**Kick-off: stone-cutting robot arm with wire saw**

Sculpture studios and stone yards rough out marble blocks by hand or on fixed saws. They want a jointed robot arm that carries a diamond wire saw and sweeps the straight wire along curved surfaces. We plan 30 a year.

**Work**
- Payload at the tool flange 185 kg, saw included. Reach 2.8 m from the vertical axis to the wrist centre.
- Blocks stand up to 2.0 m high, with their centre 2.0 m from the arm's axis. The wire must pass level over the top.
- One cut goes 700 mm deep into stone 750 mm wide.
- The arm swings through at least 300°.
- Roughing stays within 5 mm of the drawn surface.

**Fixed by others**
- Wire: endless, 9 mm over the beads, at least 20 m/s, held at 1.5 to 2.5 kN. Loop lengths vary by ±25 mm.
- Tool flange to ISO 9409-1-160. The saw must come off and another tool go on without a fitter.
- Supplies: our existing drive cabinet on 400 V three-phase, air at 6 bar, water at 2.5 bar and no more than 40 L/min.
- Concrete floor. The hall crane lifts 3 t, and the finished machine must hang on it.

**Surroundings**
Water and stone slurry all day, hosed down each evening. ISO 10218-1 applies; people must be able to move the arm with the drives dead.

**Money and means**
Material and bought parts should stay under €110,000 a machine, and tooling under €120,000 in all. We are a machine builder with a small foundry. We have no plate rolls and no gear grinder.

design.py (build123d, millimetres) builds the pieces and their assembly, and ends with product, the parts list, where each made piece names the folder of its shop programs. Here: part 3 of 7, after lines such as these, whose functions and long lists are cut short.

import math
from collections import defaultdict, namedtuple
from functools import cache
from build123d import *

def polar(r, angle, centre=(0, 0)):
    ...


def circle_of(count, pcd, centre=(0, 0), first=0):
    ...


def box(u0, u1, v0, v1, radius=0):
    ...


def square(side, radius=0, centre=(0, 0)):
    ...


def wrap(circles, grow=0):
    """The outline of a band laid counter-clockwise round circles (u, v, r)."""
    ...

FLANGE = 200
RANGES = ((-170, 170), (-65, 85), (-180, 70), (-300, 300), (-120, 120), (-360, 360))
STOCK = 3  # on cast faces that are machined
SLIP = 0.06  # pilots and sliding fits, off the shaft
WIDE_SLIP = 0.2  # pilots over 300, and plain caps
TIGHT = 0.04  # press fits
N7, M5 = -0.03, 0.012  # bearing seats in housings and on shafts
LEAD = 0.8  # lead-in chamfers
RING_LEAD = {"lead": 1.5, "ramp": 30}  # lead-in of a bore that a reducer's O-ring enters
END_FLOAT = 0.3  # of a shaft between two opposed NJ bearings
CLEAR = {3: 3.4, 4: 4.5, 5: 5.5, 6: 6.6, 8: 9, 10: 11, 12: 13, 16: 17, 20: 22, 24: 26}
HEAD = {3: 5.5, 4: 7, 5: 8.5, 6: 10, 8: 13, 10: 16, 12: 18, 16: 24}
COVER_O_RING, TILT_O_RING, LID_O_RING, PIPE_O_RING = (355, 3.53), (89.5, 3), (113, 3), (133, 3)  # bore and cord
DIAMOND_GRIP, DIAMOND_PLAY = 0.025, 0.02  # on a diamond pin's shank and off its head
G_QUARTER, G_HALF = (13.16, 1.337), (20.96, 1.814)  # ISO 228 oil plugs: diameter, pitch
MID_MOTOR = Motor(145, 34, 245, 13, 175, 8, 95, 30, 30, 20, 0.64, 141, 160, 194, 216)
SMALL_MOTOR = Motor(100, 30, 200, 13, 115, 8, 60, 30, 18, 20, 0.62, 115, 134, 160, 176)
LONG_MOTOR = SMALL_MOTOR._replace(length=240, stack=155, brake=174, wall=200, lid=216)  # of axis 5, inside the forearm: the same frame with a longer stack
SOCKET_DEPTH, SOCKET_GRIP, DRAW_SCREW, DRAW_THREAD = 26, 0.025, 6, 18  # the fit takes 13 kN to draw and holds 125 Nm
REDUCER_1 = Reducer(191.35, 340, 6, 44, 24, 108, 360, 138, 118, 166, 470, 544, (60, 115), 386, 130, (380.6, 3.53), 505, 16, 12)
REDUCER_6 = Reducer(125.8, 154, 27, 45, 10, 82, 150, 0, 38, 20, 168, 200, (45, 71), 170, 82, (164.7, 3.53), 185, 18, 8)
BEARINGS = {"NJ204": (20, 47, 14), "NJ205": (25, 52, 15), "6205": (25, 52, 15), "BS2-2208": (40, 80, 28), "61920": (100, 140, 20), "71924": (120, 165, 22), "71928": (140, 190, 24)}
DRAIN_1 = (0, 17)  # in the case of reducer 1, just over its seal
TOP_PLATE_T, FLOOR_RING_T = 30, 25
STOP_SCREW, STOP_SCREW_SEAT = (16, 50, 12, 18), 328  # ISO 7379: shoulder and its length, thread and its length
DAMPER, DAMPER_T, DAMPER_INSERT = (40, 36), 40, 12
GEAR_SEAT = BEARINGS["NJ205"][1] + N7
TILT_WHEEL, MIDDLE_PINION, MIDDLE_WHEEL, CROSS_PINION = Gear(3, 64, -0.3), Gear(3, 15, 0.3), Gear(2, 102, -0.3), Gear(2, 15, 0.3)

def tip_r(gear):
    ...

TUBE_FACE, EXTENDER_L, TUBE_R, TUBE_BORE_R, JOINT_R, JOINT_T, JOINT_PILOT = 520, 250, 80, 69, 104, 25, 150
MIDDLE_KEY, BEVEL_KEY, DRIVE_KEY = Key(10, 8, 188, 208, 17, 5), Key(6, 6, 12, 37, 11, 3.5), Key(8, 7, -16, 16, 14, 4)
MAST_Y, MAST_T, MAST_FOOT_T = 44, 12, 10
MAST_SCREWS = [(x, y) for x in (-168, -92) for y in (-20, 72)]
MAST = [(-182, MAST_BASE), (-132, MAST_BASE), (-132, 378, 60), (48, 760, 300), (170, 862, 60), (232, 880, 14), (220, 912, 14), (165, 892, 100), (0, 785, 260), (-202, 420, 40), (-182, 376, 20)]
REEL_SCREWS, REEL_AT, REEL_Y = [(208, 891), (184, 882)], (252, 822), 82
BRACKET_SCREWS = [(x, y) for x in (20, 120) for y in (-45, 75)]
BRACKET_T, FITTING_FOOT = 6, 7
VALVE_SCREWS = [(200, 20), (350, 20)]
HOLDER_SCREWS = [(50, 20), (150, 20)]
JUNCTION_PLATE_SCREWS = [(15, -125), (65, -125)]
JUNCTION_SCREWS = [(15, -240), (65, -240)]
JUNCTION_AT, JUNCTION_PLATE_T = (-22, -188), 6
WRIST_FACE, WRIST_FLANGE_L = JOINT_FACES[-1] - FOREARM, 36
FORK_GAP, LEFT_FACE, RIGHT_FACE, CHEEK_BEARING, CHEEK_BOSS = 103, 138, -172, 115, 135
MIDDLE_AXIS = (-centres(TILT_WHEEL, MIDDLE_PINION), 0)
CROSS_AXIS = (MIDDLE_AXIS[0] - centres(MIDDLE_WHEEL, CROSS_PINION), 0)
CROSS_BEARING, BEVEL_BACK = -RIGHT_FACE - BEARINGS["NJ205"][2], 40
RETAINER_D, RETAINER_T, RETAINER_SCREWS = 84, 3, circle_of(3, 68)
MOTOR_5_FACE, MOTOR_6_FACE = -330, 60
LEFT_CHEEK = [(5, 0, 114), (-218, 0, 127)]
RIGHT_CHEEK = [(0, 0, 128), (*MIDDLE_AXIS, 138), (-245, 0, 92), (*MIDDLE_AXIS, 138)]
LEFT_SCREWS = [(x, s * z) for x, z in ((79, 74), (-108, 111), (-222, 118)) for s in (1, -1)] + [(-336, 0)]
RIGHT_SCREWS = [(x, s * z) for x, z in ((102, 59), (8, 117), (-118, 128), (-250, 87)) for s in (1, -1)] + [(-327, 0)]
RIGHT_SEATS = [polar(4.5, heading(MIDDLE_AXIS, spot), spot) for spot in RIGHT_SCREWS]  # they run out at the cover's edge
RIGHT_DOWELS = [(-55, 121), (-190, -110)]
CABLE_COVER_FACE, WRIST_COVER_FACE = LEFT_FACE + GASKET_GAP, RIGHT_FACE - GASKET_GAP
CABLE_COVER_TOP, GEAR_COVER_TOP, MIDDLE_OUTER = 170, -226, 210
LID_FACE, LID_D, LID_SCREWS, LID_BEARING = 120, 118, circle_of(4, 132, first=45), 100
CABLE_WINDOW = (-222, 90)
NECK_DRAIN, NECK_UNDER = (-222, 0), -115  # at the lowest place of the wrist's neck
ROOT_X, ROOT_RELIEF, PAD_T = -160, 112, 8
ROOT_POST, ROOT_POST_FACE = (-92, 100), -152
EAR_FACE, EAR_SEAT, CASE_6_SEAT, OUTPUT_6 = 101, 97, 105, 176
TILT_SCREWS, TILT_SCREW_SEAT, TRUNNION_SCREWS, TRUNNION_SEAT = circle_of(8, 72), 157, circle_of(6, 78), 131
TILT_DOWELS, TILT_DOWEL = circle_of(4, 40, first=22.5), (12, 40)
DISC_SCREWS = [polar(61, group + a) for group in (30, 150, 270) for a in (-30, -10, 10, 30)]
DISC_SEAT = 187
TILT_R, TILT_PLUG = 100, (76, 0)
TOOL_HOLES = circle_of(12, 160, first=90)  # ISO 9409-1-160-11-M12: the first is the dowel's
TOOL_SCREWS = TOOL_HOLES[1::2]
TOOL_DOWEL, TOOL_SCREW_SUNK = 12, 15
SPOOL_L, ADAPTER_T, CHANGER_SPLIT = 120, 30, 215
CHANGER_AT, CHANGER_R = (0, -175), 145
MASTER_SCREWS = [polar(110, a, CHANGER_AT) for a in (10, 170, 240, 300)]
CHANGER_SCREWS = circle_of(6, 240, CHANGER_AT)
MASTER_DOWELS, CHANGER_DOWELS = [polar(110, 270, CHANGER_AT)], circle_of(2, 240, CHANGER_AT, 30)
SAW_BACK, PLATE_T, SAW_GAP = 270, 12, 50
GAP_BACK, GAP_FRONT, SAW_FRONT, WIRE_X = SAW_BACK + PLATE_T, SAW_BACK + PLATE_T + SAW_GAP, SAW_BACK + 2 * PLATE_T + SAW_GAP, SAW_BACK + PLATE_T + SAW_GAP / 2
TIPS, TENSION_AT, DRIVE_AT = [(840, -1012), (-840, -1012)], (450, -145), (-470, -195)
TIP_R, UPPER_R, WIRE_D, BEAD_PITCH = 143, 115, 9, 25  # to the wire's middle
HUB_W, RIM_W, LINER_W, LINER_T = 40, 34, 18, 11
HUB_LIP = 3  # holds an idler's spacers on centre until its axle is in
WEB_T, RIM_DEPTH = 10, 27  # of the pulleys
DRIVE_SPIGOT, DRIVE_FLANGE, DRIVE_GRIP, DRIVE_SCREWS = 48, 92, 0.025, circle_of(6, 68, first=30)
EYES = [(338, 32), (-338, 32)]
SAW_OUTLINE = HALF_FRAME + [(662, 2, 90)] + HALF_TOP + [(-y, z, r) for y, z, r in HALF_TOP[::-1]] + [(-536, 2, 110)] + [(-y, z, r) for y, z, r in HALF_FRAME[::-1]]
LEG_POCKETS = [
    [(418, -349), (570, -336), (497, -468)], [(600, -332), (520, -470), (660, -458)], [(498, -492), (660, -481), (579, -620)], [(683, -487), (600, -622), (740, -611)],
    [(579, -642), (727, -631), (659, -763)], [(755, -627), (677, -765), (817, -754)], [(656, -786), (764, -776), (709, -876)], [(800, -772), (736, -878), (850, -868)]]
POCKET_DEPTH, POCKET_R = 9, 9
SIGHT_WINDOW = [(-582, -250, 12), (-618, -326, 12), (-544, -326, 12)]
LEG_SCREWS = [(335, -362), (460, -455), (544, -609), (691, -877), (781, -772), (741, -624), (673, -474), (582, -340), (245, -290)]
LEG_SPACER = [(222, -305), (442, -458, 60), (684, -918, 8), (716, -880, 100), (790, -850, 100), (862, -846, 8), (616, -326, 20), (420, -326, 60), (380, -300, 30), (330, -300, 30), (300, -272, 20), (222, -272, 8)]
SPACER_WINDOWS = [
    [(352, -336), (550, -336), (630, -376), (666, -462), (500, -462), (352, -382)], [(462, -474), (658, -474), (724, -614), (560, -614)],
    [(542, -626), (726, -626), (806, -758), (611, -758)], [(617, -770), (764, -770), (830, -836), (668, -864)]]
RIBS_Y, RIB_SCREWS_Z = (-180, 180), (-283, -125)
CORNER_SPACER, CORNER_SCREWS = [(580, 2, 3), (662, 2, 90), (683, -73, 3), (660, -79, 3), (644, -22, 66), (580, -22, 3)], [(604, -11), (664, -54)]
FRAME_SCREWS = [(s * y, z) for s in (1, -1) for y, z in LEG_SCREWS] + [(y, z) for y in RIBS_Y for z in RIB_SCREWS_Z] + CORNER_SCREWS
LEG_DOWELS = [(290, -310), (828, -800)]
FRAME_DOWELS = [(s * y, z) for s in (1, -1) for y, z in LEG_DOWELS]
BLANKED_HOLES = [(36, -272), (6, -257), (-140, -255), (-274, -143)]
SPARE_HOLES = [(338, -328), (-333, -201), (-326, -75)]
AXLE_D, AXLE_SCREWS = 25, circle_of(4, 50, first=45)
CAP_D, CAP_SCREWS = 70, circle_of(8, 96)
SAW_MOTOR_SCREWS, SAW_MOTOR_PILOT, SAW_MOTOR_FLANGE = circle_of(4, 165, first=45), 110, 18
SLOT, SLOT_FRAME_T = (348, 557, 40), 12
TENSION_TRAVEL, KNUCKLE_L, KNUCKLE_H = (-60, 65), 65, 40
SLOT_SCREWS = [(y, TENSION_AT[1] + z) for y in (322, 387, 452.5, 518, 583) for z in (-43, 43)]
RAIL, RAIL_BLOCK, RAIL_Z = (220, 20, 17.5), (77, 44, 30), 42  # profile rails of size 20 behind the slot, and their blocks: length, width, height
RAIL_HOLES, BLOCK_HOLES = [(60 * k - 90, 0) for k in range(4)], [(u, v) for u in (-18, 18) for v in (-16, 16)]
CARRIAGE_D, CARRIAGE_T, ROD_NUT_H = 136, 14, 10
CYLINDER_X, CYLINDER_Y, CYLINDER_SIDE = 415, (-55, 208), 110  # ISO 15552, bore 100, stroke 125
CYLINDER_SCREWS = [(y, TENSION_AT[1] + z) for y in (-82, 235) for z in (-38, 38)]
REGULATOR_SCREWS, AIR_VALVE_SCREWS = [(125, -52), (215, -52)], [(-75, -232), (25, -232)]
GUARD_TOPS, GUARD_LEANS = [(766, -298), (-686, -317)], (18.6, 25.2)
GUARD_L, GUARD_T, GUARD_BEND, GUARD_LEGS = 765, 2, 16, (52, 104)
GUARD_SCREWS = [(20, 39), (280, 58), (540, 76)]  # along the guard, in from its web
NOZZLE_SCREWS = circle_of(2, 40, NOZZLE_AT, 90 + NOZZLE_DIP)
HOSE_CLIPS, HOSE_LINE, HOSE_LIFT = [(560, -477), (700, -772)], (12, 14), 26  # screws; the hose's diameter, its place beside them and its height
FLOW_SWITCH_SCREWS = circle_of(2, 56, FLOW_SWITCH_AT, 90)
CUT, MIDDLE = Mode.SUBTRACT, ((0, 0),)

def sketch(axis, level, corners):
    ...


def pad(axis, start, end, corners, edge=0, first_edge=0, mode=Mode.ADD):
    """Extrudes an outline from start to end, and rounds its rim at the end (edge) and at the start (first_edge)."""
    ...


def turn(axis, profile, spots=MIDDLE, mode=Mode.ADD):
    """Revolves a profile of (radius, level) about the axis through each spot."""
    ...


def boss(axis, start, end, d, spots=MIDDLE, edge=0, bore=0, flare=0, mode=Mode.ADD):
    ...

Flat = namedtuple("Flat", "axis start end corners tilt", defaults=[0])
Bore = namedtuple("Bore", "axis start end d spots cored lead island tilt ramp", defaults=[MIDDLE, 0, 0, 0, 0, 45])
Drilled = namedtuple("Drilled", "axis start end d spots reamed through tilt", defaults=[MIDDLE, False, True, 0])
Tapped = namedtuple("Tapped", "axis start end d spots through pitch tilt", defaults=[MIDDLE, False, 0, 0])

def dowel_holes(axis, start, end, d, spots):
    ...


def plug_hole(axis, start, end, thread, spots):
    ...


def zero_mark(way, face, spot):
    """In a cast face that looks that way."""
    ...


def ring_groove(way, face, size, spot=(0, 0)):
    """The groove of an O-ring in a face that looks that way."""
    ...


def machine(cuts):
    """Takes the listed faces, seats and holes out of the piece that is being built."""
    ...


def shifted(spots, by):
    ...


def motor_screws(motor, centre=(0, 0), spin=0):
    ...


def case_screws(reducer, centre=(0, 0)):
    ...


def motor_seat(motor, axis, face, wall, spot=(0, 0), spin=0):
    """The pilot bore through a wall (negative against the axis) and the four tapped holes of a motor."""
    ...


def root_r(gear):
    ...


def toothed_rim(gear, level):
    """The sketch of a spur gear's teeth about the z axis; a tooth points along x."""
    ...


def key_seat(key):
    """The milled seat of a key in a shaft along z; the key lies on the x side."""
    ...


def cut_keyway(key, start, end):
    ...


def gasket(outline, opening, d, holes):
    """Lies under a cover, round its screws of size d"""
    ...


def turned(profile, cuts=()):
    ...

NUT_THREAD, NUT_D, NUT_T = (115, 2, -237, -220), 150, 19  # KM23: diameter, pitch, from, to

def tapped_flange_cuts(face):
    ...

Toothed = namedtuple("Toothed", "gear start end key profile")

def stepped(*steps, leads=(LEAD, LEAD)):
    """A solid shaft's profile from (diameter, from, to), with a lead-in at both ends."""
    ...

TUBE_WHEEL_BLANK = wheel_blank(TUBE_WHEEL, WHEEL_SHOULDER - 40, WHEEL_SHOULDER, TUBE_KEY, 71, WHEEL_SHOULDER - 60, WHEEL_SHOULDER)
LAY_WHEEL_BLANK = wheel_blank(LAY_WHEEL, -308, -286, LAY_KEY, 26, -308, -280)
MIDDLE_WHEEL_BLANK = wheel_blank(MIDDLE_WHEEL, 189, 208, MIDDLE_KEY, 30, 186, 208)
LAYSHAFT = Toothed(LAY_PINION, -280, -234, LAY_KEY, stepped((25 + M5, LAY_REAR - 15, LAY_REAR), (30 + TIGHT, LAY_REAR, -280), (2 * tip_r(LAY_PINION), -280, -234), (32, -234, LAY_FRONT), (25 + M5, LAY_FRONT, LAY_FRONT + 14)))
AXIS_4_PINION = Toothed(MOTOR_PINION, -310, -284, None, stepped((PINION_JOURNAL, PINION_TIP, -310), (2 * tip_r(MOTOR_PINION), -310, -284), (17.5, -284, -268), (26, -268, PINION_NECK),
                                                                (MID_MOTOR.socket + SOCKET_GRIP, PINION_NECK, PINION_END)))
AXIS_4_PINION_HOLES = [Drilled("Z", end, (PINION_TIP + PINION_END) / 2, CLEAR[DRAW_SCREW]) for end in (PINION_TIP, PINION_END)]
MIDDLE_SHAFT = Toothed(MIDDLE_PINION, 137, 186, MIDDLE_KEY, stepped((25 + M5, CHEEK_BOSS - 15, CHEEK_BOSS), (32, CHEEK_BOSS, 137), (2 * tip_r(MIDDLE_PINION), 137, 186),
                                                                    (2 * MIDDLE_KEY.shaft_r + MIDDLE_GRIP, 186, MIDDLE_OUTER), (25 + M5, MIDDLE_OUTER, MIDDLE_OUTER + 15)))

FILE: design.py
CROSS_SHAFT = Toothed(CROSS_PINION, 188, 210, BEVEL_KEY, stepped((20 + M5, -LID_BEARING - 14, -LID_BEARING), (21.5, -LID_BEARING, 8), (22 + TIGHT, 8, BEVEL_BACK + 1), (24.8, BEVEL_BACK + 1, CROSS_BEARING),
                                                                 (25 + M5, CROSS_BEARING, -RIGHT_FACE), (30, -RIGHT_FACE, 175), (26, 175, 188), (2 * tip_r(CROSS_PINION), 188, 210), leads=(LEAD, 0)))
TILT_WHEEL_BLANK = Toothed(TILT_WHEEL, 138, 184, None, stepped((100 + M5, EAR_SEAT, CHEEK_BOSS), (110, CHEEK_BOSS, 138), (2 * tip_r(TILT_WHEEL), 138, 184), leads=(LEAD, 0))[:-1]
                           + [(75, 184, -LEAD), (75, TILT_SCREW_SEAT, 3), (0, TILT_SCREW_SEAT)])
TILT_WHEEL_CUTS = [Drilled("Z", TILT_SCREW_SEAT, EAR_SEAT, CLEAR[12], TILT_SCREWS), dowel_holes("Z", EAR_SEAT, EAR_SEAT + TILT_DOWEL[1] / 2, TILT_DOWEL[0], TILT_DOWELS),
                   Drilled("Z", TILT_SCREW_SEAT, EAR_SEAT + TILT_DOWEL[1] / 2, CLEAR[12], TILT_DOWELS, through=False)]  # the way in for reamer and dowels
# The bevel wheel's thrust goes through this sleeve, ground to the length that sets the mesh, and the roller bearing's ribs into the retainer.
THRUST_SLEEVE = box(12.5, 16, BEVEL_BACK, CROSS_BEARING)


def under_teeth(blank):
    return [(root_r(blank.gear) - 0.5 if r == tip_r(blank.gear) else r, *rest) for r, *rest in blank.profile]


def keyed_wheel(blank):
    with BuildPart() as p:
        turn("Z", under_teeth(blank))
        cut_keyway(blank.key, blank.profile[0][1], blank.profile[-1][1])
        extrude(toothed_rim(blank.gear, blank.start), blank.end - blank.start, dir=(0, 0, 1))
    return p.part


def toothed_shaft(blank, cuts=()):
    with BuildPart() as p:
        turn("Z", under_teeth(blank))
        machine([key_seat(blank.key)] if blank.key else cuts)
        extrude(toothed_rim(blank.gear, blank.start), blank.end - blank.start, dir=(0, 0, 1))
    return p.part


def make_tube_wheel():
    return keyed_wheel(TUBE_WHEEL_BLANK)


def make_lay_wheel():
    return keyed_wheel(LAY_WHEEL_BLANK)


def make_middle_wheel():
    return keyed_wheel(MIDDLE_WHEEL_BLANK)


def make_layshaft():
    return toothed_shaft(LAYSHAFT)


def make_axis_4_pinion():
    return toothed_shaft(AXIS_4_PINION, AXIS_4_PINION_HOLES)


def make_middle_shaft():
    return toothed_shaft(MIDDLE_SHAFT)


def make_cross_shaft():
    return toothed_shaft(CROSS_SHAFT)


def make_tilt_wheel():
    return toothed_shaft(TILT_WHEEL_BLANK, TILT_WHEEL_CUTS)


def make_thrust_sleeve():
    return turned(THRUST_SLEEVE)


def make_bearing_retainer():
    with BuildPart() as p:
        boss("Z", 0, RETAINER_T, RETAINER_D, bore=44)
        boss("Z", 0, RETAINER_T, CLEAR[6], RETAINER_SCREWS, mode=CUT)
    return p.part


# ================================================================ wrist
def root_relief(z):
    """How far back the fork's root lies at height z, to clear the output disc at full tilt."""
    tilt = math.radians(180 - RANGES[4][1])
    return -(ROOT_RELIEF + z * math.cos(tilt)) / math.sin(tilt)


@cache
def wrist_fork_skin():
    with BuildPart() as p:
        rows = [(-372, 94, 94, 88), (-320, 112, 106, 76), (-268, 118, 114, 48), (-214, 118, 116, 36), (ROOT_X, 118, 116, 36)]  # x, half width, half height, corner
        loft([sketch("X", x, box(-w, w, -h, h, r)) for x, w, h, r in rows])
        for side in (1, -1):
            pad("Y", -130, 130, [(root_relief(40), side * 40), (root_relief(130), side * 130), (-140, side * 130)], mode=CUT)
        boss("X", WRIST_FACE - 4 - STOCK, WRIST_FACE + WRIST_FLANGE_L, 2 * JOINT_R, edge=4)
        pad("Y", LEFT_FACE + STOCK, FORK_GAP, wrap(LEFT_CHEEK), edge=12)
        pad("Y", RIGHT_FACE - STOCK, -FORK_GAP, wrap(RIGHT_CHEEK), edge=20)
        pad("X", -200, ROOT_POST_FACE, wrap([(*ROOT_POST, 13), (-FORK_GAP + 2, 40, 8)]), edge=2)
    return p.part


@cache
def wrist_fork_room():
    with BuildPart() as neck:
        rows = [(-336, 82, 82, 74), (-308, 94, 94, 56), (-264, 101, 103, 30), (-206, 101, 105, 16)]
        loft([sketch("X", x, box(-w, w, -h, h, r)) for x, w, h, r in rows])
        turn("X", [(0, WRIST_FACE - 60), (TUBE_BORE_R, WRIST_FACE - 60), (TUBE_BORE_R, WRIST_FACE + 6), (80, WRIST_FACE + 16), (80, -335), (0, -335)])
        boss("Y", -110, 110, 142, [CROSS_AXIS], mode=CUT)
        boss("X", MOTOR_5_FACE - STOCK, -250, 132, mode=CUT)
    with BuildPart() as left:
        pad("Y", 180, 113, wrap(LEFT_CHEEK, -18), edge=4)
        boss("Y", 100, CHEEK_BOSS + STOCK, 162, mode=CUT)
        boss("Y", 100, LID_FACE + STOCK, 148, [CROSS_AXIS], mode=CUT)
    with BuildPart() as right:
        pad("Y", -215, -118, wrap(RIGHT_CHEEK, -20), edge=5)
        pad("Y", -100, -CHEEK_BOSS - STOCK, wrap([(0, 0, 82), (*MIDDLE_AXIS, 46)]), mode=CUT)
        boss("Y", -100, RIGHT_FACE - STOCK, RETAINER_D + 2, [CROSS_AXIS], flare=4, mode=CUT)
    with BuildPart() as p:
        add([neck.part, left.part, right.part])
        boss("Y", -150, 150, 114)
        turn("Y", [(0, -190), (21, -190), (21, -104), (60, -104, 8), (60, 92), (56, 98), (56, 150), (0, 150)], [CROSS_AXIS])
        boss("X", -345, -280, LONG_MOTOR.spigot - 2 * STOCK)
        pad("Y", 70, 125, shifted(box(-34, 12, -12, 12, 11), CABLE_WINDOW))
    return p.part

WRIST_FORK_CUTS = [
    Flat("Y", RIGHT_FACE - STOCK, RIGHT_FACE, wrap(RIGHT_CHEEK, 15)),
    Flat("Y", -CHEEK_BOSS - STOCK, -CHEEK_BOSS, wrap([(0, 0, 90), (*MIDDLE_AXIS, 54)])),
    Bore("Y", RIGHT_FACE, -CROSS_BEARING, GEAR_SEAT, [CROSS_AXIS], 42, LEAD),
    Tapped("Y", RIGHT_FACE, RIGHT_FACE + 15, 6, shifted(RETAINER_SCREWS, CROSS_AXIS)),
    Bore("Y", -CHEEK_BOSS, 15 - CHEEK_BOSS, GEAR_SEAT, [MIDDLE_AXIS], lead=LEAD),
    Bore("Y", 15 - CHEEK_BOSS, 17 - CHEEK_BOSS, 42, [MIDDLE_AXIS]),
    Tapped("Y", RIGHT_FACE, RIGHT_FACE + 17, 8, RIGHT_SCREWS),
    dowel_holes("Y", RIGHT_FACE, RIGHT_FACE + 12, 8, RIGHT_DOWELS),
    Flat("Y", LEFT_FACE + STOCK, LEFT_FACE, wrap(LEFT_CHEEK, 15)),
    Bore("Y", CHEEK_BOSS + STOCK, CHEEK_BOSS, 170, cored=110),
    Bore("Y", LID_FACE + STOCK, LID_FACE, 154, [CROSS_AXIS], 108),
    Bore("Y", LID_FACE, 92, LID_D, [CROSS_AXIS], LID_D - 2 * STOCK, LEAD),
    Tapped("Y", LID_FACE, LID_FACE - 12, 6, shifted(LID_SCREWS, CROSS_AXIS)),
    Tapped("Y", LEFT_FACE, LEFT_FACE - 14, 6, LEFT_SCREWS),
    *[cut for s in (1, -1) for cut in (Bore("Y", s * CHEEK_BOSS, s * CHEEK_BEARING, 140 + N7, cored=114, lead=LEAD), Bore("Y", s * CHEEK_BEARING, s * (FORK_GAP - 1), 120, cored=114, lead=LEAD))],
    *tapped_flange_cuts(WRIST_FACE),
    Bore("X", MOTOR_5_FACE - STOCK, MOTOR_5_FACE, 134, cored=50),
    *motor_seat(LONG_MOTOR, "X", MOTOR_5_FACE, 44),
]
WRIST_FORK_HOLES = [plug_hole("Z", NECK_UNDER - 2, NECK_UNDER + 13, G_QUARTER, [NECK_DRAIN]),
                    Tapped("X", ROOT_POST_FACE, ROOT_POST_FACE - 14, 10, [ROOT_POST]), zero_mark("+X", LEFT_CHEEK[0][0] + LEFT_CHEEK[0][2], (FORK_GAP + 18, 0))]


def make_wrist_fork():
    with BuildPart() as p:
        add(wrist_fork_skin())
        add(wrist_fork_room(), mode=CUT)
        machine(WRIST_FORK_CUTS + WRIST_FORK_HOLES)
    return p.part


@cache
def cable_cover_skin():
    with BuildPart() as p:
        pad("Y", CABLE_COVER_FACE - STOCK, CABLE_COVER_TOP - 3, wrap(LEFT_CHEEK), edge=24)
        boss("Y", CABLE_COVER_TOP - 4, CABLE_COVER_TOP, 140, flare=12)
    return p.part


@cache
def cable_cover_room():
    with BuildPart() as p:
        pad("Y", 110, CABLE_COVER_TOP - 8, wrap(LEFT_CHEEK, -6), edge=18)
        boss("Y", CABLE_COVER_TOP - 9, CABLE_COVER_TOP - 5, 138, flare=12)
        boss("Y", 100, 180, 36, LEFT_SCREWS, mode=CUT)
    return p.part


CABLE_COVER_CUTS = [Flat("Y", CABLE_COVER_FACE - STOCK, CABLE_COVER_FACE, wrap(LEFT_CHEEK, 15)), Bore("Y", CABLE_COVER_TOP - 3, LEFT_FACE + 8, 25, LEFT_SCREWS), Drilled("Y", LEFT_FACE + 8, LEFT_FACE, CLEAR[6], LEFT_SCREWS)]


def make_cable_cover():
    with BuildPart() as p:
        add(cable_cover_skin())
        add(cable_cover_room(), mode=CUT)
        machine(CABLE_COVER_CUTS)
    return p.part


def make_cable_gasket():
    return gasket(wrap(LEFT_CHEEK), wrap(LEFT_CHEEK, -18), 6, LEFT_SCREWS)


WRIST_PLUGS = [(-10, 50), (MIDDLE_AXIS[0], -92)]  # fill and drain


@cache
def wrist_gear_cover_skin():
    with BuildPart() as p:
        pad("Y", WRIST_COVER_FACE + STOCK, GEAR_COVER_TOP, wrap(RIGHT_CHEEK), edge=22)
        boss("Y", GEAR_COVER_TOP + 2, GEAR_COVER_TOP - 10, 76, [MIDDLE_AXIS], edge=5, flare=8)
    return p.part


@cache
def wrist_gear_cover_room():
    with BuildPart() as p:
        pad("Y", -140, GEAR_COVER_TOP + 11, wrap(RIGHT_CHEEK, -27), edge=4)
        boss("Y", GEAR_COVER_TOP, STOCK - MIDDLE_OUTER, 78, [MIDDLE_AXIS], flare=4, mode=CUT)
    return p.part


WRIST_GEAR_COVER_CUTS = [
    Flat("Y", WRIST_COVER_FACE + STOCK, WRIST_COVER_FACE, wrap(RIGHT_CHEEK, 15)),
    Bore("Y", STOCK - MIDDLE_OUTER, -MIDDLE_OUTER, 92, [MIDDLE_AXIS]),
    Bore("Y", -MIDDLE_OUTER, -MIDDLE_OUTER - 15 - END_FLOAT, GEAR_SEAT, [MIDDLE_AXIS], lead=LEAD),
    Bore("Y", -MIDDLE_OUTER - 15 - END_FLOAT, -MIDDLE_OUTER - 17, 42, [MIDDLE_AXIS]),
    dowel_holes("Y", WRIST_COVER_FACE, RIGHT_FACE - 14, 8, RIGHT_DOWELS),
    Bore("Y", GEAR_COVER_TOP, RIGHT_FACE - 16, 24, RIGHT_SEATS),
    Drilled("Y", RIGHT_FACE - 16, RIGHT_FACE, CLEAR[8], RIGHT_SCREWS),
    Bore("Y", GEAR_COVER_TOP, GEAR_COVER_TOP + 1, 24, WRIST_PLUGS),
    plug_hole("Y", GEAR_COVER_TOP + 1, GEAR_COVER_TOP + 12, G_QUARTER, WRIST_PLUGS),
]


def make_wrist_gear_cover():
    with BuildPart() as p:
        add(wrist_gear_cover_skin())
        add(wrist_gear_cover_room(), mode=CUT)
        machine(WRIST_GEAR_COVER_CUTS)
    return p.part


def make_wrist_gasket():
    return gasket(wrap(RIGHT_CHEEK), wrap(RIGHT_CHEEK, -20), 8, RIGHT_SCREWS + RIGHT_DOWELS)


LID_GROOVE = [((LID_D - SLIP) / 2, LID_FACE - 12), (LID_O_RING[0] / 2, LID_FACE - 12), (LID_O_RING[0] / 2, LID_FACE - 7.8), ((LID_D - SLIP) / 2, LID_FACE - 7.8)]
BEARING_LID = [(0, LID_BEARING + 16), (19, LID_BEARING + 16), (19, LID_BEARING + 14 + END_FLOAT), ((47 + N7) / 2, LID_BEARING + 14 + END_FLOAT), ((47 + N7) / 2, LID_BEARING, -LEAD), ((LID_D - SLIP) / 2, LID_BEARING, -LEAD),
               *LID_GROOVE, ((LID_D - SLIP) / 2, LID_FACE), (73, LID_FACE), (73, LID_FACE + 6, -1), (0, LID_FACE + 6)]
BEARING_LID_CUTS = [Drilled("Z", LID_FACE + 6, LID_FACE, CLEAR[6], LID_SCREWS)]
TRUNNION = [(28, EAR_SEAT, -2), (50 + M5 / 2, EAR_SEAT, -LEAD), (50 + M5 / 2, CHEEK_BOSS), (55, CHEEK_BOSS), (55, 140, -LEAD), (28, 140, -2)]
TRUNNION_CUTS = [Bore("Z", 140, TRUNNION_SEAT, 15, TRUNNION_SCREWS), Drilled("Z", TRUNNION_SEAT, EAR_SEAT, CLEAR[8], TRUNNION_SCREWS)]


def make_bearing_lid():
    return turned(BEARING_LID, BEARING_LID_CUTS)


def make_trunnion():
    return turned(TRUNNION, TRUNNION_CUTS)


def make_wrist_damper():
    with BuildPart() as p:
        pad("Z", 0, PAD_T, box(-22, 22, -45, 45, 8))
    return p.part


@cache
def tilt_housing_skin():
    with BuildPart() as p:
        turn("X", [(0, 14), (88, 14, 6), (TILT_R, 60, 80), (TILT_R, CASE_6_SEAT + STOCK), (0, CASE_6_SEAT + STOCK)])
        pad("Y", -EAR_FACE - STOCK, EAR_FACE + STOCK, wrap([(0, 0, 59), (50, 0, 42)]), edge=2.5, first_edge=2.5)
    return p.part


@cache
def tilt_housing_room():
    with BuildPart() as p:
        pad("X", -90, MOTOR_6_FACE - STOCK, box(-62, 62, -64, 64, 22))
        pad("X", -90, 13, box(-62, 62, -70, 70))
        neck, lip = SMALL_MOTOR.spigot / 2 - STOCK, REDUCER_6.spigot_d / 2 - STOCK
        turn("X", [(0, 40), (neck, 40), (neck, 80), (lip, 80, 6), (lip, 140), (0, 140)])
        for side in (1, -1):
            pad("X", 84, 68, box(-12, 12, side * 62, side * 80, 5))  # under the oil plugs
    return p.part


TILT_HOUSING_CUTS = [
    Bore("X", CASE_6_SEAT + STOCK, CASE_6_SEAT, 212, cored=160),
    Bore("X", CASE_6_SEAT, CASE_6_SEAT - 13, REDUCER_6.spigot_d, cored=REDUCER_6.spigot_d - 2 * STOCK, **RING_LEAD),
    Tapped("X", CASE_6_SEAT, CASE_6_SEAT - 15, 8, case_screws(REDUCER_6)),
    Flat("X", MOTOR_6_FACE - STOCK, MOTOR_6_FACE, square(120, 34)),
    *motor_seat(SMALL_MOTOR, "X", MOTOR_6_FACE, 21),
    *[cut for s in (1, -1) for cut in (Flat("Y", s * (EAR_FACE + STOCK), s * EAR_FACE, box(-75, 110, -75, 75, 42)), Bore("Y", s * EAR_FACE, s * EAR_SEAT, 100, lead=LEAD))],
    Tapped("Y", -EAR_SEAT, 23 - EAR_SEAT, 12, TILT_SCREWS),
    Bore("Y", EAR_SEAT, 61, 56, lead=LEAD),
    Tapped("Y", EAR_SEAT, EAR_SEAT - 18, 8, TRUNNION_SCREWS),
    ring_groove("-Y", -EAR_SEAT, TILT_O_RING),
    dowel_holes("Y", -EAR_SEAT, TILT_DOWEL[1] / 2 + 2 - EAR_SEAT, TILT_DOWEL[0], TILT_DOWELS),
]
TILT_HOUSING_HOLES = [plug_hole("Z", s * TILT_R, s * 79, G_QUARTER, [TILT_PLUG]) for s in (1, -1)]


def make_tilt_housing():
    with BuildPart() as p:
        add(tilt_housing_skin())
        add(tilt_housing_room(), mode=CUT)
        machine(TILT_HOUSING_CUTS + TILT_HOUSING_HOLES)
    return p.part


# Tool face to ISO 9409-1-160-11-M12, with its 100 H7 recess and 12 H7 pin hole.
OUTPUT_DISC = [(0, OUTPUT_6), (REDUCER_6.out_d / 2, OUTPUT_6), (REDUCER_6.out_d / 2, 156, -1.5), (87, 156, -1), (87, 174), (100, 177), (100, FLANGE, -1), (50, FLANGE, -LEAD), (50, FLANGE - 8), (0, FLANGE - 8)]
OUTPUT_DISC_CUTS = [Bore("Z", FLANGE, DISC_SEAT, 19, DISC_SCREWS), Drilled("Z", DISC_SEAT, OUTPUT_6, CLEAR[12], DISC_SCREWS), Tapped("Z", FLANGE, FLANGE - 16, 12, TOOL_HOLES[1:]),
                    dowel_holes("Z", FLANGE, FLANGE - TOOL_DOWEL, TOOL_DOWEL, TOOL_HOLES[:1])]
OUTPUT_DISC_MARKS = [zero_mark("+X", 100, (0, 184))]


def make_output_disc():
    return turned(OUTPUT_DISC, OUTPUT_DISC_CUTS + OUTPUT_DISC_MARKS)


# ================================================================ dress pack
MAST_CUTS = [Tapped("Z", MAST_T, 0, 8, REEL_SCREWS, through=True)]
SERVICE_BRACKET_CUTS = [Tapped("Z", BRACKET_T, 0, 6, VALVE_SCREWS + HOLDER_SCREWS, through=True)]
JUNCTION_PLATE_CUTS = [Tapped("Z", JUNCTION_PLATE_T, 0, 6, JUNCTION_SCREWS, through=True)]


def make_mast():
    with BuildPart() as p:
        pad("Z", 0, MAST_T, MAST)
        machine(MAST_CUTS)
    return p.part


def make_mast_foot():
    with BuildPart() as p:
        pad("Z", 0, MAST_FOOT_T, box(-188, -78, -34, 86, 8))
        boss("Z", 0, MAST_FOOT_T, CLEAR[8], MAST_SCREWS, mode=CUT)
    return p.part


def make_service_bracket():
    with BuildPart() as p:
        pad("Z", 0, BRACKET_T, [(4, -60, 10), (140, -60, 20), (190, -22, 20), (364, -22, 10), (364, 62, 10), (190, 62, 20), (140, 90, 20), (4, 90, 10)])
        boss("Z", 0, BRACKET_T, CLEAR[8], BRACKET_SCREWS, mode=CUT)
        machine(SERVICE_BRACKET_CUTS)
    return p.part


def make_junction_plate():
    with BuildPart() as p:
        pad("Z", 0, JUNCTION_PLATE_T, box(-2, 82, -262, -104, 6))
        boss("Z", 0, JUNCTION_PLATE_T, CLEAR[8], JUNCTION_PLATE_SCREWS, mode=CUT)
        machine(JUNCTION_PLATE_CUTS)
    return p.part


# ================================================================ wire saw
SPOOL = [(42, -6), (50 - SLIP / 2, -6, -LEAD), (50 - SLIP / 2, 0), (98, 0, -1), (98, SPOOL_L, -1), (50 - SLIP / 2, SPOOL_L), (50 - SLIP / 2, SPOOL_L + 6, -LEAD), (42, SPOOL_L + 6)]
SPOOL_CUTS = [Drilled("Z", 0, SPOOL_L, CLEAR[12], TOOL_SCREWS), dowel_holes("Z", 0, 14, TOOL_DOWEL, TOOL_HOLES[:1]), dowel_holes("Z", SPOOL_L, SPOOL_L - TOOL_DOWEL, TOOL_DOWEL, TOOL_HOLES[:1])]
ADAPTER = wrap([(0, 0, 102), (*CHANGER_AT, 135)])
ADAPTER_CUTS = [Bore("Z", ADAPTER_T, 0, 100, lead=LEAD), Bore("Z", ADAPTER_T, ADAPTER_T - TOOL_SCREW_SUNK, 20, TOOL_SCREWS), Drilled("Z", ADAPTER_T - TOOL_SCREW_SUNK, 0, CLEAR[12], TOOL_SCREWS),
                Bore("Z", ADAPTER_T, ADAPTER_T - 6, 100, [CHANGER_AT], lead=LEAD), Drilled("Z", ADAPTER_T, 0, CLEAR[16], MASTER_SCREWS), Drilled("Z", ADAPTER_T, 0, TOOL_DOWEL, TOOL_HOLES[:1] + MASTER_DOWELS, reamed=True)]


def make_tool_spool():
    return turned(SPOOL, SPOOL_CUTS)


def routed(outline, thickness, cuts):
    with BuildPart() as p:
        pad("Z", 0, thickness, outline)
        machine(cuts)
    return p.part


def make_adapter_plate():
    return routed(ADAPTER, ADAPTER_T, ADAPTER_CUTS)


def guard_spot(k, along, inward):
    side = (1, -1)[k]
    down = -90 + side * GUARD_LEANS[k]
    return polar(inward, down - side * 90, polar(along, down, GUARD_TOPS[k]))


GUARD_HOLES = [guard_spot(k, *screw) for k in (0, 1) for screw in GUARD_SCREWS]
WATER_HOLES = [(s * y, z) for s in (1, -1) for y, z in NOZZLE_SCREWS + HOSE_CLIPS] + FLOW_SWITCH_SCREWS
TIP_SCREWS = [spot for tip in TIPS for spot in shifted(AXLE_SCREWS, tip)]
SLOT_MID = ((SLOT[0] + SLOT[1]) / 2, TENSION_AT[1])
SLOT_OUTLINE = box(SLOT[0], SLOT[1], TENSION_AT[1] - SLOT[2] / 2, TENSION_AT[1] + SLOT[2] / 2, 7)
RAILS_AT = circle_of(2, 2 * RAIL_Z, SLOT_MID, 90)
RAIL_SCREWS = [spot for rail in RAILS_AT for spot in shifted(RAIL_HOLES, rail)]
POCKETS = [[(s * y, z, POCKET_R) for y, z in pocket] for s in (1, -1) for pocket in LEG_POCKETS]
FRONT_PLATE_CUTS = [
    *[Flat("Z", PLATE_T, PLATE_T - POCKET_DEPTH, pocket) for pocket in POCKETS],
    Flat("Z", PLATE_T, 0, SLOT_OUTLINE),
    Flat("Z", PLATE_T, 0, SIGHT_WINDOW),
    Bore("Z", PLATE_T, 0, 42, EYES),
    Bore("Z", PLATE_T, 0, AXLE_D, TIPS, lead=LEAD),
    Bore("Z", PLATE_T, 0, CAP_D, [DRIVE_AT], lead=LEAD),
    Drilled("Z", PLATE_T, 0, 8, FRAME_DOWELS, reamed=True),
    Tapped("Z", PLATE_T, 0, 8, FRAME_SCREWS + CYLINDER_SCREWS + BLANKED_HOLES + SPARE_HOLES, through=True),
    Tapped("Z", PLATE_T, 0, 5, SLOT_SCREWS + GUARD_HOLES + TIP_SCREWS + shifted(CAP_SCREWS, DRIVE_AT) + REGULATOR_SCREWS + AIR_VALVE_SCREWS, through=True),
]
REAR_PLATE_CUTS = [
    *[Flat("Z", 0, POCKET_DEPTH, pocket) for pocket in POCKETS],
    Flat("Z", 0, PLATE_T, SLOT_OUTLINE),
    Bore("Z", 0, PLATE_T, 42, EYES),
    Bore("Z", 0, PLATE_T, AXLE_D, TIPS, lead=LEAD),
    Bore("Z", 0, PLATE_T, SAW_MOTOR_PILOT, [DRIVE_AT], lead=LEAD),
    Drilled("Z", 0, PLATE_T, CLEAR[8], FRAME_SCREWS),
    Drilled("Z", 0, PLATE_T, CLEAR[12], CHANGER_SCREWS),
    Drilled("Z", 0, PLATE_T, 8, FRAME_DOWELS, reamed=True),
    Drilled("Z", 0, PLATE_T, TOOL_DOWEL, CHANGER_DOWELS, reamed=True),
    Tapped("Z", 0, PLATE_T, 10, shifted(SAW_MOTOR_SCREWS, DRIVE_AT), through=True),
    Tapped("Z", 0, PLATE_T, 5, RAIL_SCREWS + GUARD_HOLES + WATER_HOLES, through=True),
]
LEG_SPACER_CUTS = [*[Flat("Z", SAW_GAP, 0, [(*corner, 14) for corner in window]) for window in SPACER_WINDOWS], Drilled("Z", SAW_GAP, 0, CLEAR[8], LEG_SCREWS), Drilled("Z", SAW_GAP, 0, 8, LEG_DOWELS, reamed=True)]
CORNER_SPACER_CUTS = [Drilled("Z", SAW_GAP, 0, CLEAR[8], CORNER_SCREWS)]
BRIDGE_RIB = box(-10, 10, -303, -105)
BRIDGE_RIB_CUTS = [Drilled("Z", SAW_GAP, 0, CLEAR[8], [(0, z) for z in RIB_SCREWS_Z])]


def make_front_plate():
    return routed(SAW_OUTLINE, PLATE_T, FRONT_PLATE_CUTS)


def make_rear_plate():
    return routed(SAW_OUTLINE, PLATE_T, REAR_PLATE_CUTS)


def make_leg_spacer():
    return routed(LEG_SPACER, SAW_GAP, LEG_SPACER_CUTS)


def make_corner_spacer():
    return routed(CORNER_SPACER, SAW_GAP, CORNER_SPACER_CUTS)


def make_bridge_rib():
    return routed(BRIDGE_RIB, SAW_GAP, BRIDGE_RIB_CUTS)


GUARD_HALF = (SAW_FRONT - SAW_BACK) / 2 + GUARD_T


def make_wire_guard():
    """A channel along x with its web on z = 0; its legs grow toward the tip."""
    inner, high = GUARD_HALF - GUARD_T, GUARD_LEGS[1] + 1
    with BuildPart() as p:
        pad("X", 0, GUARD_L, [(-GUARD_HALF, high), (-GUARD_HALF, 0, GUARD_BEND + GUARD_T), (GUARD_HALF, 0, GUARD_BEND + GUARD_T), (GUARD_HALF, high),
                              (inner, high), (inner, GUARD_T, GUARD_BEND), (-inner, GUARD_T, GUARD_BEND), (-inner, high)])
        pad("Y", -50, 50, [(0, -1), (GUARD_L, -1), (GUARD_L, GUARD_LEGS[1], 50), (0, GUARD_LEGS[0], 6)], mode=Mode.INTERSECT)
        boss("Y", -50, 50, 6, GUARD_SCREWS, mode=CUT)
    return p.part


def pulley_profile(pitch_r, hub):
    floor, rim = pitch_r - LINER_T, pitch_r + 5
    side = [*hub, (rim, RIM_W / 2, -1.5), (rim, LINER_W / 2), (floor, LINER_W / 2)]
    return [(r, -z, *more) for r, z, *more in side] + side[::-1]


def pulley_cuts(pitch_r):
    return [Bore("Z", s * RIM_W / 2, s * WEB_T / 2, 2 * (pitch_r - RIM_DEPTH), island=84) for s in (1, -1)]


IDLER_HUB = [(22, HUB_W / 2 - 15), (26 + N7 / 2, HUB_W / 2 - 15), (26 + N7 / 2, HUB_W / 2 + HUB_LIP, -LEAD), (36, HUB_W / 2 + HUB_LIP), (39, RIM_W / 2)]
TIP_PULLEY, TENSION_PULLEY = pulley_profile(TIP_R, IDLER_HUB), pulley_profile(UPPER_R, IDLER_HUB)
# The drive pulley is screwed to a steel hub, which is warmed onto the motor's keyed shaft and drawn against its shoulder by an end screw. The motor's two bearings alone carry it.
DRIVE_PULLEY = pulley_profile(UPPER_R, [(DRIVE_SPIGOT / 2, WEB_T / 2, -LEAD), (UPPER_R - RIM_DEPTH, WEB_T / 2, 3), (UPPER_R - RIM_DEPTH, RIM_W / 2, -LEAD)])
DRIVE_PULLEY_CUTS = [Drilled("Z", WEB_T / 2, -WEB_T / 2, CLEAR[8], DRIVE_SCREWS)]
DRIVE_HUB = [(DRIVE_KEY.shaft_r, -HUB_W / 2, -LEAD), (DRIVE_FLANGE / 2, -HUB_W / 2, -1), (DRIVE_FLANGE / 2, -WEB_T / 2, -1), ((DRIVE_SPIGOT - SLIP) / 2, -WEB_T / 2), ((DRIVE_SPIGOT - SLIP) / 2, HUB_W / 2, -LEAD),
             (DRIVE_KEY.shaft_r, HUB_W / 2, -LEAD)]
DRIVE_HUB_CUTS = [Tapped("Z", -WEB_T / 2, -HUB_W / 2, 8, DRIVE_SCREWS, through=True)]
SHAFT_END_THREAD = Tapped("Z", HUB_W / 2 - 1, HUB_W / 2 - 26, 10)


def make_tip_pulley():
    return turned(TIP_PULLEY, pulley_cuts(TIP_R))


def make_tension_pulley():
    return turned(TENSION_PULLEY, pulley_cuts(UPPER_R))


def make_drive_pulley():
    return turned(DRIVE_PULLEY, DRIVE_PULLEY_CUTS)


def make_drive_hub():
    with BuildPart() as p:
        turn("Z", DRIVE_HUB)
        machine(DRIVE_HUB_CUTS)
        cut_keyway(DRIVE_KEY, -HUB_W / 2, HUB_W / 2)
    return p.part


# Axles lie along z from the wire's plane.
PLATE_OUT, AXLE_R = SAW_FRONT - WIRE_X, AXLE_D / 2 - 0.01
SLIDER_OUT = PLATE_OUT + SLOT_FRAME_T + 6
TIP_AXLE = [(0, 0.5 - PLATE_OUT), (AXLE_R, 0.5 - PLATE_OUT, -LEAD), (AXLE_R, PLATE_OUT), (36, PLATE_OUT), (36, PLATE_OUT + 9, -1.5), (0, PLATE_OUT + 9)]
TIP_AXLE_CUTS = [Bore("Z", PLATE_OUT + 9, PLATE_OUT + 4, 10, AXLE_SCREWS), Drilled("Z", PLATE_OUT + 4, PLATE_OUT, CLEAR[5], AXLE_SCREWS), Tapped("Z", 0.5 - PLATE_OUT, 25 - PLATE_OUT, 10)]
KNUCKLE_AT = CYLINDER_X - WIRE_X
CARRIAGE_SEAT = -PLATE_OUT - RAIL_BLOCK[2]
CARRIAGE_BACK = CARRIAGE_SEAT - CARRIAGE_T
TENSION_AXLE = stepped((2 * AXLE_R, CARRIAGE_BACK + 1, SLIDER_OUT), (44, SLIDER_OUT, KNUCKLE_AT - 20), (AXLE_D - SLIP, KNUCKLE_AT - 20, KNUCKLE_AT + 19.5))
TENSION_AXLE_CUTS = [Tapped("Z", CARRIAGE_BACK + 1, CARRIAGE_BACK + 25, 10), Tapped("Z", KNUCKLE_AT + 19.5, KNUCKLE_AT - 5, 10)]
# The carriage runs on the rails and takes the wire's side pull and the cylinder's moment; the slider only fills the front slot, and touches nothing.
CARRIAGE = [(AXLE_D / 2, CARRIAGE_BACK, -LEAD), (CARRIAGE_D / 2, CARRIAGE_BACK, -1), (CARRIAGE_D / 2, CARRIAGE_SEAT, -1), (18, CARRIAGE_SEAT, 1.5), (18, -SAW_GAP / 2), (AXLE_D / 2, -SAW_GAP / 2, -LEAD)]
CARRIAGE_SCREWS = [spot for s in (1, -1) for spot in shifted(BLOCK_HOLES, (0, s * RAIL_Z))]
CARRIAGE_CUTS = [Drilled("Z", CARRIAGE_BACK, CARRIAGE_SEAT, CLEAR[5], CARRIAGE_SCREWS)]
SLIDER = [(12.6, SAW_GAP / 2), (17.5, SAW_GAP / 2), (17.5, SLIDER_OUT - 4), (27, SLIDER_OUT - 4), (27, SLIDER_OUT, -1), (12.6, SLIDER_OUT, -LEAD)]
SPACER_W = (SAW_GAP - HUB_W) / 2
OUTER_SPACER = [(12.6, 0, -1), (16, 0), (16, 1), (25.6, 1), (25.6, HUB_LIP + 1), (16, HUB_LIP + 1), (16, SPACER_W), (12.6, SPACER_W, -1)]  # its disc also keeps slurry off the bearing
INNER_SPACER = [(12.6, 0, -1), (16, 0), (16, 1), (21.6, 1), (21.6, HUB_W - 31), (16, HUB_W - 31), (16, HUB_W - 30), (12.6, HUB_W - 30, -1)]
# The cap shuts the way to the hub's end screw, and touches nothing that turns.
DRIVE_CAP = [(0, 3), (26, 3), (26, -PLATE_T, -LEAD), ((CAP_D - WIDE_SLIP) / 2, -PLATE_T, -LEAD), ((CAP_D - WIDE_SLIP) / 2, 0), (62, 0), (62, 10, -2), (0, 10)]
DRIVE_CAP_CUTS = [Bore("Z", 10, 4, 10, CAP_SCREWS), Drilled("Z", 4, 0, CLEAR[5], CAP_SCREWS)]


def make_tip_axle():
    return turned(TIP_AXLE, TIP_AXLE_CUTS)


def make_tension_axle():
    return turned(TENSION_AXLE, TENSION_AXLE_CUTS)


def make_outer_spacer():
    return turned(OUTER_SPACER)


def make_inner_spacer():
    return turned(INNER_SPACER)


def make_drive_cap():
    return turned(DRIVE_CAP, DRIVE_CAP_CUTS)


TO_SLOT = (-SLOT_MID[0], -SLOT_MID[1])
SLOT_FRAME = box(-145, 145, -52, 52, 3)
SLOT_FRAME_CUTS = [*[Flat("Z", SLOT_FRAME_T, 4, box(-165, 165, s * 34, s * 64, 11)) for s in (1, -1)], *[Flat("Z", SLOT_FRAME_T, 4, box(s * 125, s * 157, -55, 55, 11)) for s in (1, -1)],
                   Flat("Z", SLOT_FRAME_T, 0, shifted(SLOT_OUTLINE, TO_SLOT)), Drilled("Z", 4, 0, CLEAR[5], shifted(SLOT_SCREWS, TO_SLOT))]
KNUCKLE = [(-KNUCKLE_L, -20, 2), (22, -20, 12), (22, 20, 12), (-KNUCKLE_L, 20, 2)]
KNUCKLE_CUTS = [Bore("Z", KNUCKLE_H, 0, AXLE_D, lead=LEAD), Tapped("X", -KNUCKLE_L, 38 - KNUCKLE_L, 20, [(0, KNUCKLE_H / 2)], pitch=1.5)]  # rod thread of ISO 15552


def make_slot_frame():
    return routed(SLOT_FRAME, SLOT_FRAME_T, SLOT_FRAME_CUTS)


def make_slider():
    return turned(SLIDER)


def make_carriage():
    return turned(CARRIAGE, CARRIAGE_CUTS)


def make_knuckle():
    return routed(KNUCKLE, KNUCKLE_H, KNUCKLE_CUTS)


# ================================================================ bought parts
def hexagon(flats, centre=(0, 0)):
    return circle_of(6, flats / math.cos(math.radians(30)), centre)


@cache
def cap_screw(d, length, washer=(0, 0)):
    """ISO 4762, with a captive washer (diameter, thickness) if given."""
    washer_d, under = washer
    collar = [(washer_d / 2, 0), (washer_d / 2, under)] if under else []
    with BuildPart() as p:
        turn("Z", [(0, under - length), (d / 2, under - length, -0.1 * d), (d / 2, 0), *collar, (HEAD[d] / 2, under), (HEAD[d] / 2, under + d, -0.09 * d), (0, under + d)])
        pad("Z", under + 0.45 * d, under + d, hexagon(0.82 * d), mode=CUT)
    return p.part


def make_base_bolt():
    with BuildPart() as p:
        turn("Z", [(0, -76), (12, -76, -1.5), (12, 0), (22, 0), (22, 4), (0, 4)])
        pad("Z", 4, 19, hexagon(36))
    return p.part


def make_stop_pin_screw():
    d, length, thread_d, thread_l = STOP_SCREW
    with BuildPart() as p:
        turn("Z", stepped((thread_d, -length - thread_l, -length), (d - 0.04, -length, 0), (24, 0, 11)))
        pad("Z", 5, 11, hexagon(8), mode=CUT)
    return p.part


def make_floor_anchor():
    """What stands above the concrete: stud, washer and nut."""
    with BuildPart() as p:
        turn("Z", [(0, -FLOOR_RING_T), (10, -FLOOR_RING_T), (10, 0), (18.5, 0), (18.5, 3), (10, 3), (10, 34, -1.5), (0, 34)])
        pad("Z", 3, 21, hexagon(30))
    return p.part


def oil_plug(thread):
    with BuildPart() as p:
        turn("Z", [(0, -10), (thread[0] / 2, -10, -1), (thread[0] / 2, 0), (thread[0] / 2 + 3, 0), (thread[0] / 2 + 3, 5, -1), (0, 5)])
        pad("Z", -2, 5, hexagon(thread[0] / 2), mode=CUT)
    return p.part


def make_drain_coupling():
    with BuildPart() as p:
        turn("Z", stepped((G_HALF[0], -10, 0), (22, 0, 16), (28, 16, 36), leads=(1, 2)))
        pad("Z", 0, 9, hexagon(27))
    return p.part

def grub_screw(d, length):
    with BuildPart() as p:
        boss("Z", 0, -length, d, edge=-0.6)
        pad("Z", -length / 2, 0, hexagon(d / 2), mode=CUT)
    return p.part


def nut(d, flats, height):
    with BuildPart() as p:
        pad("Z", 0, height, hexagon(flats))
        boss("Z", 0, height, d, mode=CUT)
    return p.part


def sealing_cap(d):
    return turned([(0, 0), (d / 2, 0, 1), (d / 2, -10), (d / 2 - 3, -10), (d / 2 - 3, -2), (0, -2)])


def ring(bore, outside, width):
    return turned(box(bore / 2, outside / 2, 0, width))


def dowel(d, length):
    return turned([(0, 0), (d / 2, 0, -1), (d / 2, length, -1), (0, length)])


def diamond_pin(d, length):
    """Its upper half is relieved along x, toward the dowel or pilot that it works with, and bears on two lands"""
    shank, head = (d + DIAMOND_GRIP) / 2, (d - DIAMOND_PLAY) / 2
    with BuildPart() as p:
        turn("Z", [(0, 0), (shank, 0, -1), (shank, length / 2), (head, length / 2), (head, length, -1), (0, length)])
        for side in (1, -1):
            pad("Z", length / 2, length, [(side * x * d, y * d) for x, y in ((0.1, 0.5), (0.35, 0), (0.1, -0.5), (0.6, -0.5), (0.6, 0.5))], mode=CUT)
    return p.part


@cache
def inner_ring(number):
    bore, outside, width = BEARINGS[number]
    return ring(bore, bore + 0.32 * (outside - bore), width)


@cache
def outer_ring(number):
    """With its rolling elements and shields."""
    bore, outside, width = BEARINGS[number]
    inside, shield = (bore + 0.32 * (outside - bore)) / 2 + 0.05, (outside - 0.3 * (outside - bore)) / 2
    return turned([(inside, 0.3), (shield, 0.3), (shield, 0), (outside / 2, 0, -0.6), (outside / 2, width, -0.6), (shield, width), (shield, width - 0.3), (inside, width - 0.3)])


def lip_seal(bore, outside, width):
    r, big = bore / 2, outside / 2
    return turned([(r + 1, 0), (big, 0), (big, width), (big - 2, width), (big - 2, 2), (r + 3, 2), (r + 3, width - 1), (r, width - 1), (r, width - 4)])


def o_ring(bore, cord):
    with BuildPart() as p:
        Torus((bore + cord) / 2, cord / 2)
    return p.part


def parallel_key(key):
    with BuildPart() as p:
        pad("X", key.shaft_r - key.sunk, key.shaft_r - key.sunk + key.height, key_seat(key).corners)
    return p.part


def make_lock_nut():
    with BuildPart() as p:
        turn("Z", [(NUT_THREAD[0] / 2, 0), (NUT_D / 2, 0), (NUT_D / 2, NUT_T - 4), (NUT_D / 2 - 8, NUT_T), (NUT_THREAD[0] / 2, NUT_T)])
        with PolarLocations(NUT_D / 2, 4):
            Box(10, 12, 40, mode=CUT)
    return p.part


def make_damper():
    """Struck on its x side; its flat back bears on the abutment."""
    with BuildPart() as p:
        loft([sketch("Z", z, box(-DAMPER[0] / 2, DAMPER[0] / 2 - less, -DAMPER[1] / 2, DAMPER[1] / 2, 6)) for z, less in ((0, 0), (DAMPER_T, 3))])
        machine([Bore("Z", DAMPER_T, DAMPER_INSERT, 19), Drilled("Z", DAMPER_INSERT, 0, CLEAR[12])])
    return p.part


def socket_floor(m):
    return SOCKET_DEPTH - m.nose


def draw_thread(m):
    return Tapped("Z", socket_floor(m), socket_floor(m) + DRAW_THREAD, DRAW_SCREW)


@cache
def servo(m):
    """The parts of a servo motor: flange face on z = 0, shaft toward -z, cable gland on the y side."""
    room, shaft, pilot = m.side / 2 - 7, m.shaft / 2, (m.spigot - SLIP) / 2
    race, magnet = shaft + 11, m.split * room
    stack, brake, wall, lid = m.stack, m.brake, m.wall, m.lid
    with BuildPart() as housing:
        pad("Z", 0, m.flange, square(m.side, 13))
        boss("Z", 0, m.flange, CLEAR[m.screw], motor_screws(m), mode=CUT)
        pad("Z", m.flange, lid, square(m.side, -m.corner))
        turn("Z", [(0, 0), (pilot, 0), (pilot, -3), (m.spigot / 2 - 2.5, -3), (m.spigot / 2 - 2.5, -7), (pilot, -7), (pilot, -10, -LEAD), (0, -10)])
        turn("Z", [(0, -10), (shaft + 0.5, -10), (shaft + 0.5, 4), (race, 4), (race, 18), (room, 18), (room, wall), (race, wall), (race, wall + 14), (room, wall + 14), (room, lid), (0, lid)], mode=CUT)
        with Locations((0, 0, lid / 2 + 6)), PolarLocations(m.side / 2, 4):
            Box(3, m.side - 2 * m.corner - 14, lid - 60, mode=CUT)
        if m.side > SMALL_MOTOR.side:
            with Locations((0, 0, lid - 20)), PolarLocations((m.side - m.corner) / math.sqrt(2), 4, 45):
                Box(16, 14, 40, mode=CUT)  # room for the cover's nuts
            for side in (1, -1):
                boss("X", side * m.side / 2, side * (m.side / 2 - 5), 7, [(31, m.flange + 9)], mode=CUT)  # for lifting
    with BuildPart() as cover:
        pad("Z", lid, m.length, square(m.side, -m.corner), edge=4)
        boss("Z", lid, m.length - 4, 2 * room, mode=CUT)
        if m.side > SMALL_MOTOR.side:
            pad("Y", m.side / 2 - 2, m.side / 2 + 12, box(-24, 24, lid + 1, m.length - 5, 5))
            boss("Z", m.length - 1, m.length + 2.5, 8, circle_of(4, 2 * room + 4, first=45), edge=1)
            for side in (1, -1):
                boss("X", side * m.side / 2, side * (m.side / 2 - 6), 7, [(-31, m.length - 14)], mode=CUT)  # for lifting
        if m is MID_MOTOR:
            boss("Z", m.length - 1, m.length + 2.5, 10, edge=1)  # screw of the leak test's hole
    with BuildPart() as stator:
        turn("Z", [(magnet + 1, 40), (magnet + 4, 40), (magnet + 4, 24, 4), (room - 4, 24, 4), (room - 4, 40), (room, 40), (room, stack), (room - 4, stack),
                   (room - 4, stack + 16, 4), (magnet + 4, stack + 16, 4), (magnet + 4, stack), (magnet + 1, stack)])
    with BuildPart() as rotor:
        turn("Z", [(0, socket_floor(m)), (m.socket / 2, socket_floor(m)), (m.socket / 2, -m.nose, -0.5), (shaft, -m.nose), (shaft, 18), (shaft + 2, 18), (shaft + 2, 40), (magnet, 40),
                   (magnet, stack), (shaft + 2, stack), (shaft + 2, wall), (shaft, wall), (shaft, wall + 30), (0, wall + 30)])
        machine([draw_thread(m)])
    return {"housing": housing.part, "cover": cover.part, "stator": stator.part, "rotor": rotor.part,
            "bearing": turned([(shaft + 0.04, 0.2), (race, 0), (race, 14), (shaft + 0.04, 13.8)]),
            "brake": turned([(shaft + 2.3, brake), (room - 6, brake), (room - 6, brake + 5), (room - 12, brake + 5), (room - 12, brake + 9), (room - 4, brake + 9), (room - 4, wall), (shaft + 2.3, wall)]),
            "resolver": turned(box(shaft + 0.4, race + 5, wall + 14, wall + 30))}


DRAIN_1_THREAD = plug_hole("Y", -REDUCER_1.body_d / 2, 14 - REDUCER_1.body_d / 2, G_QUARTER, [DRAIN_1])
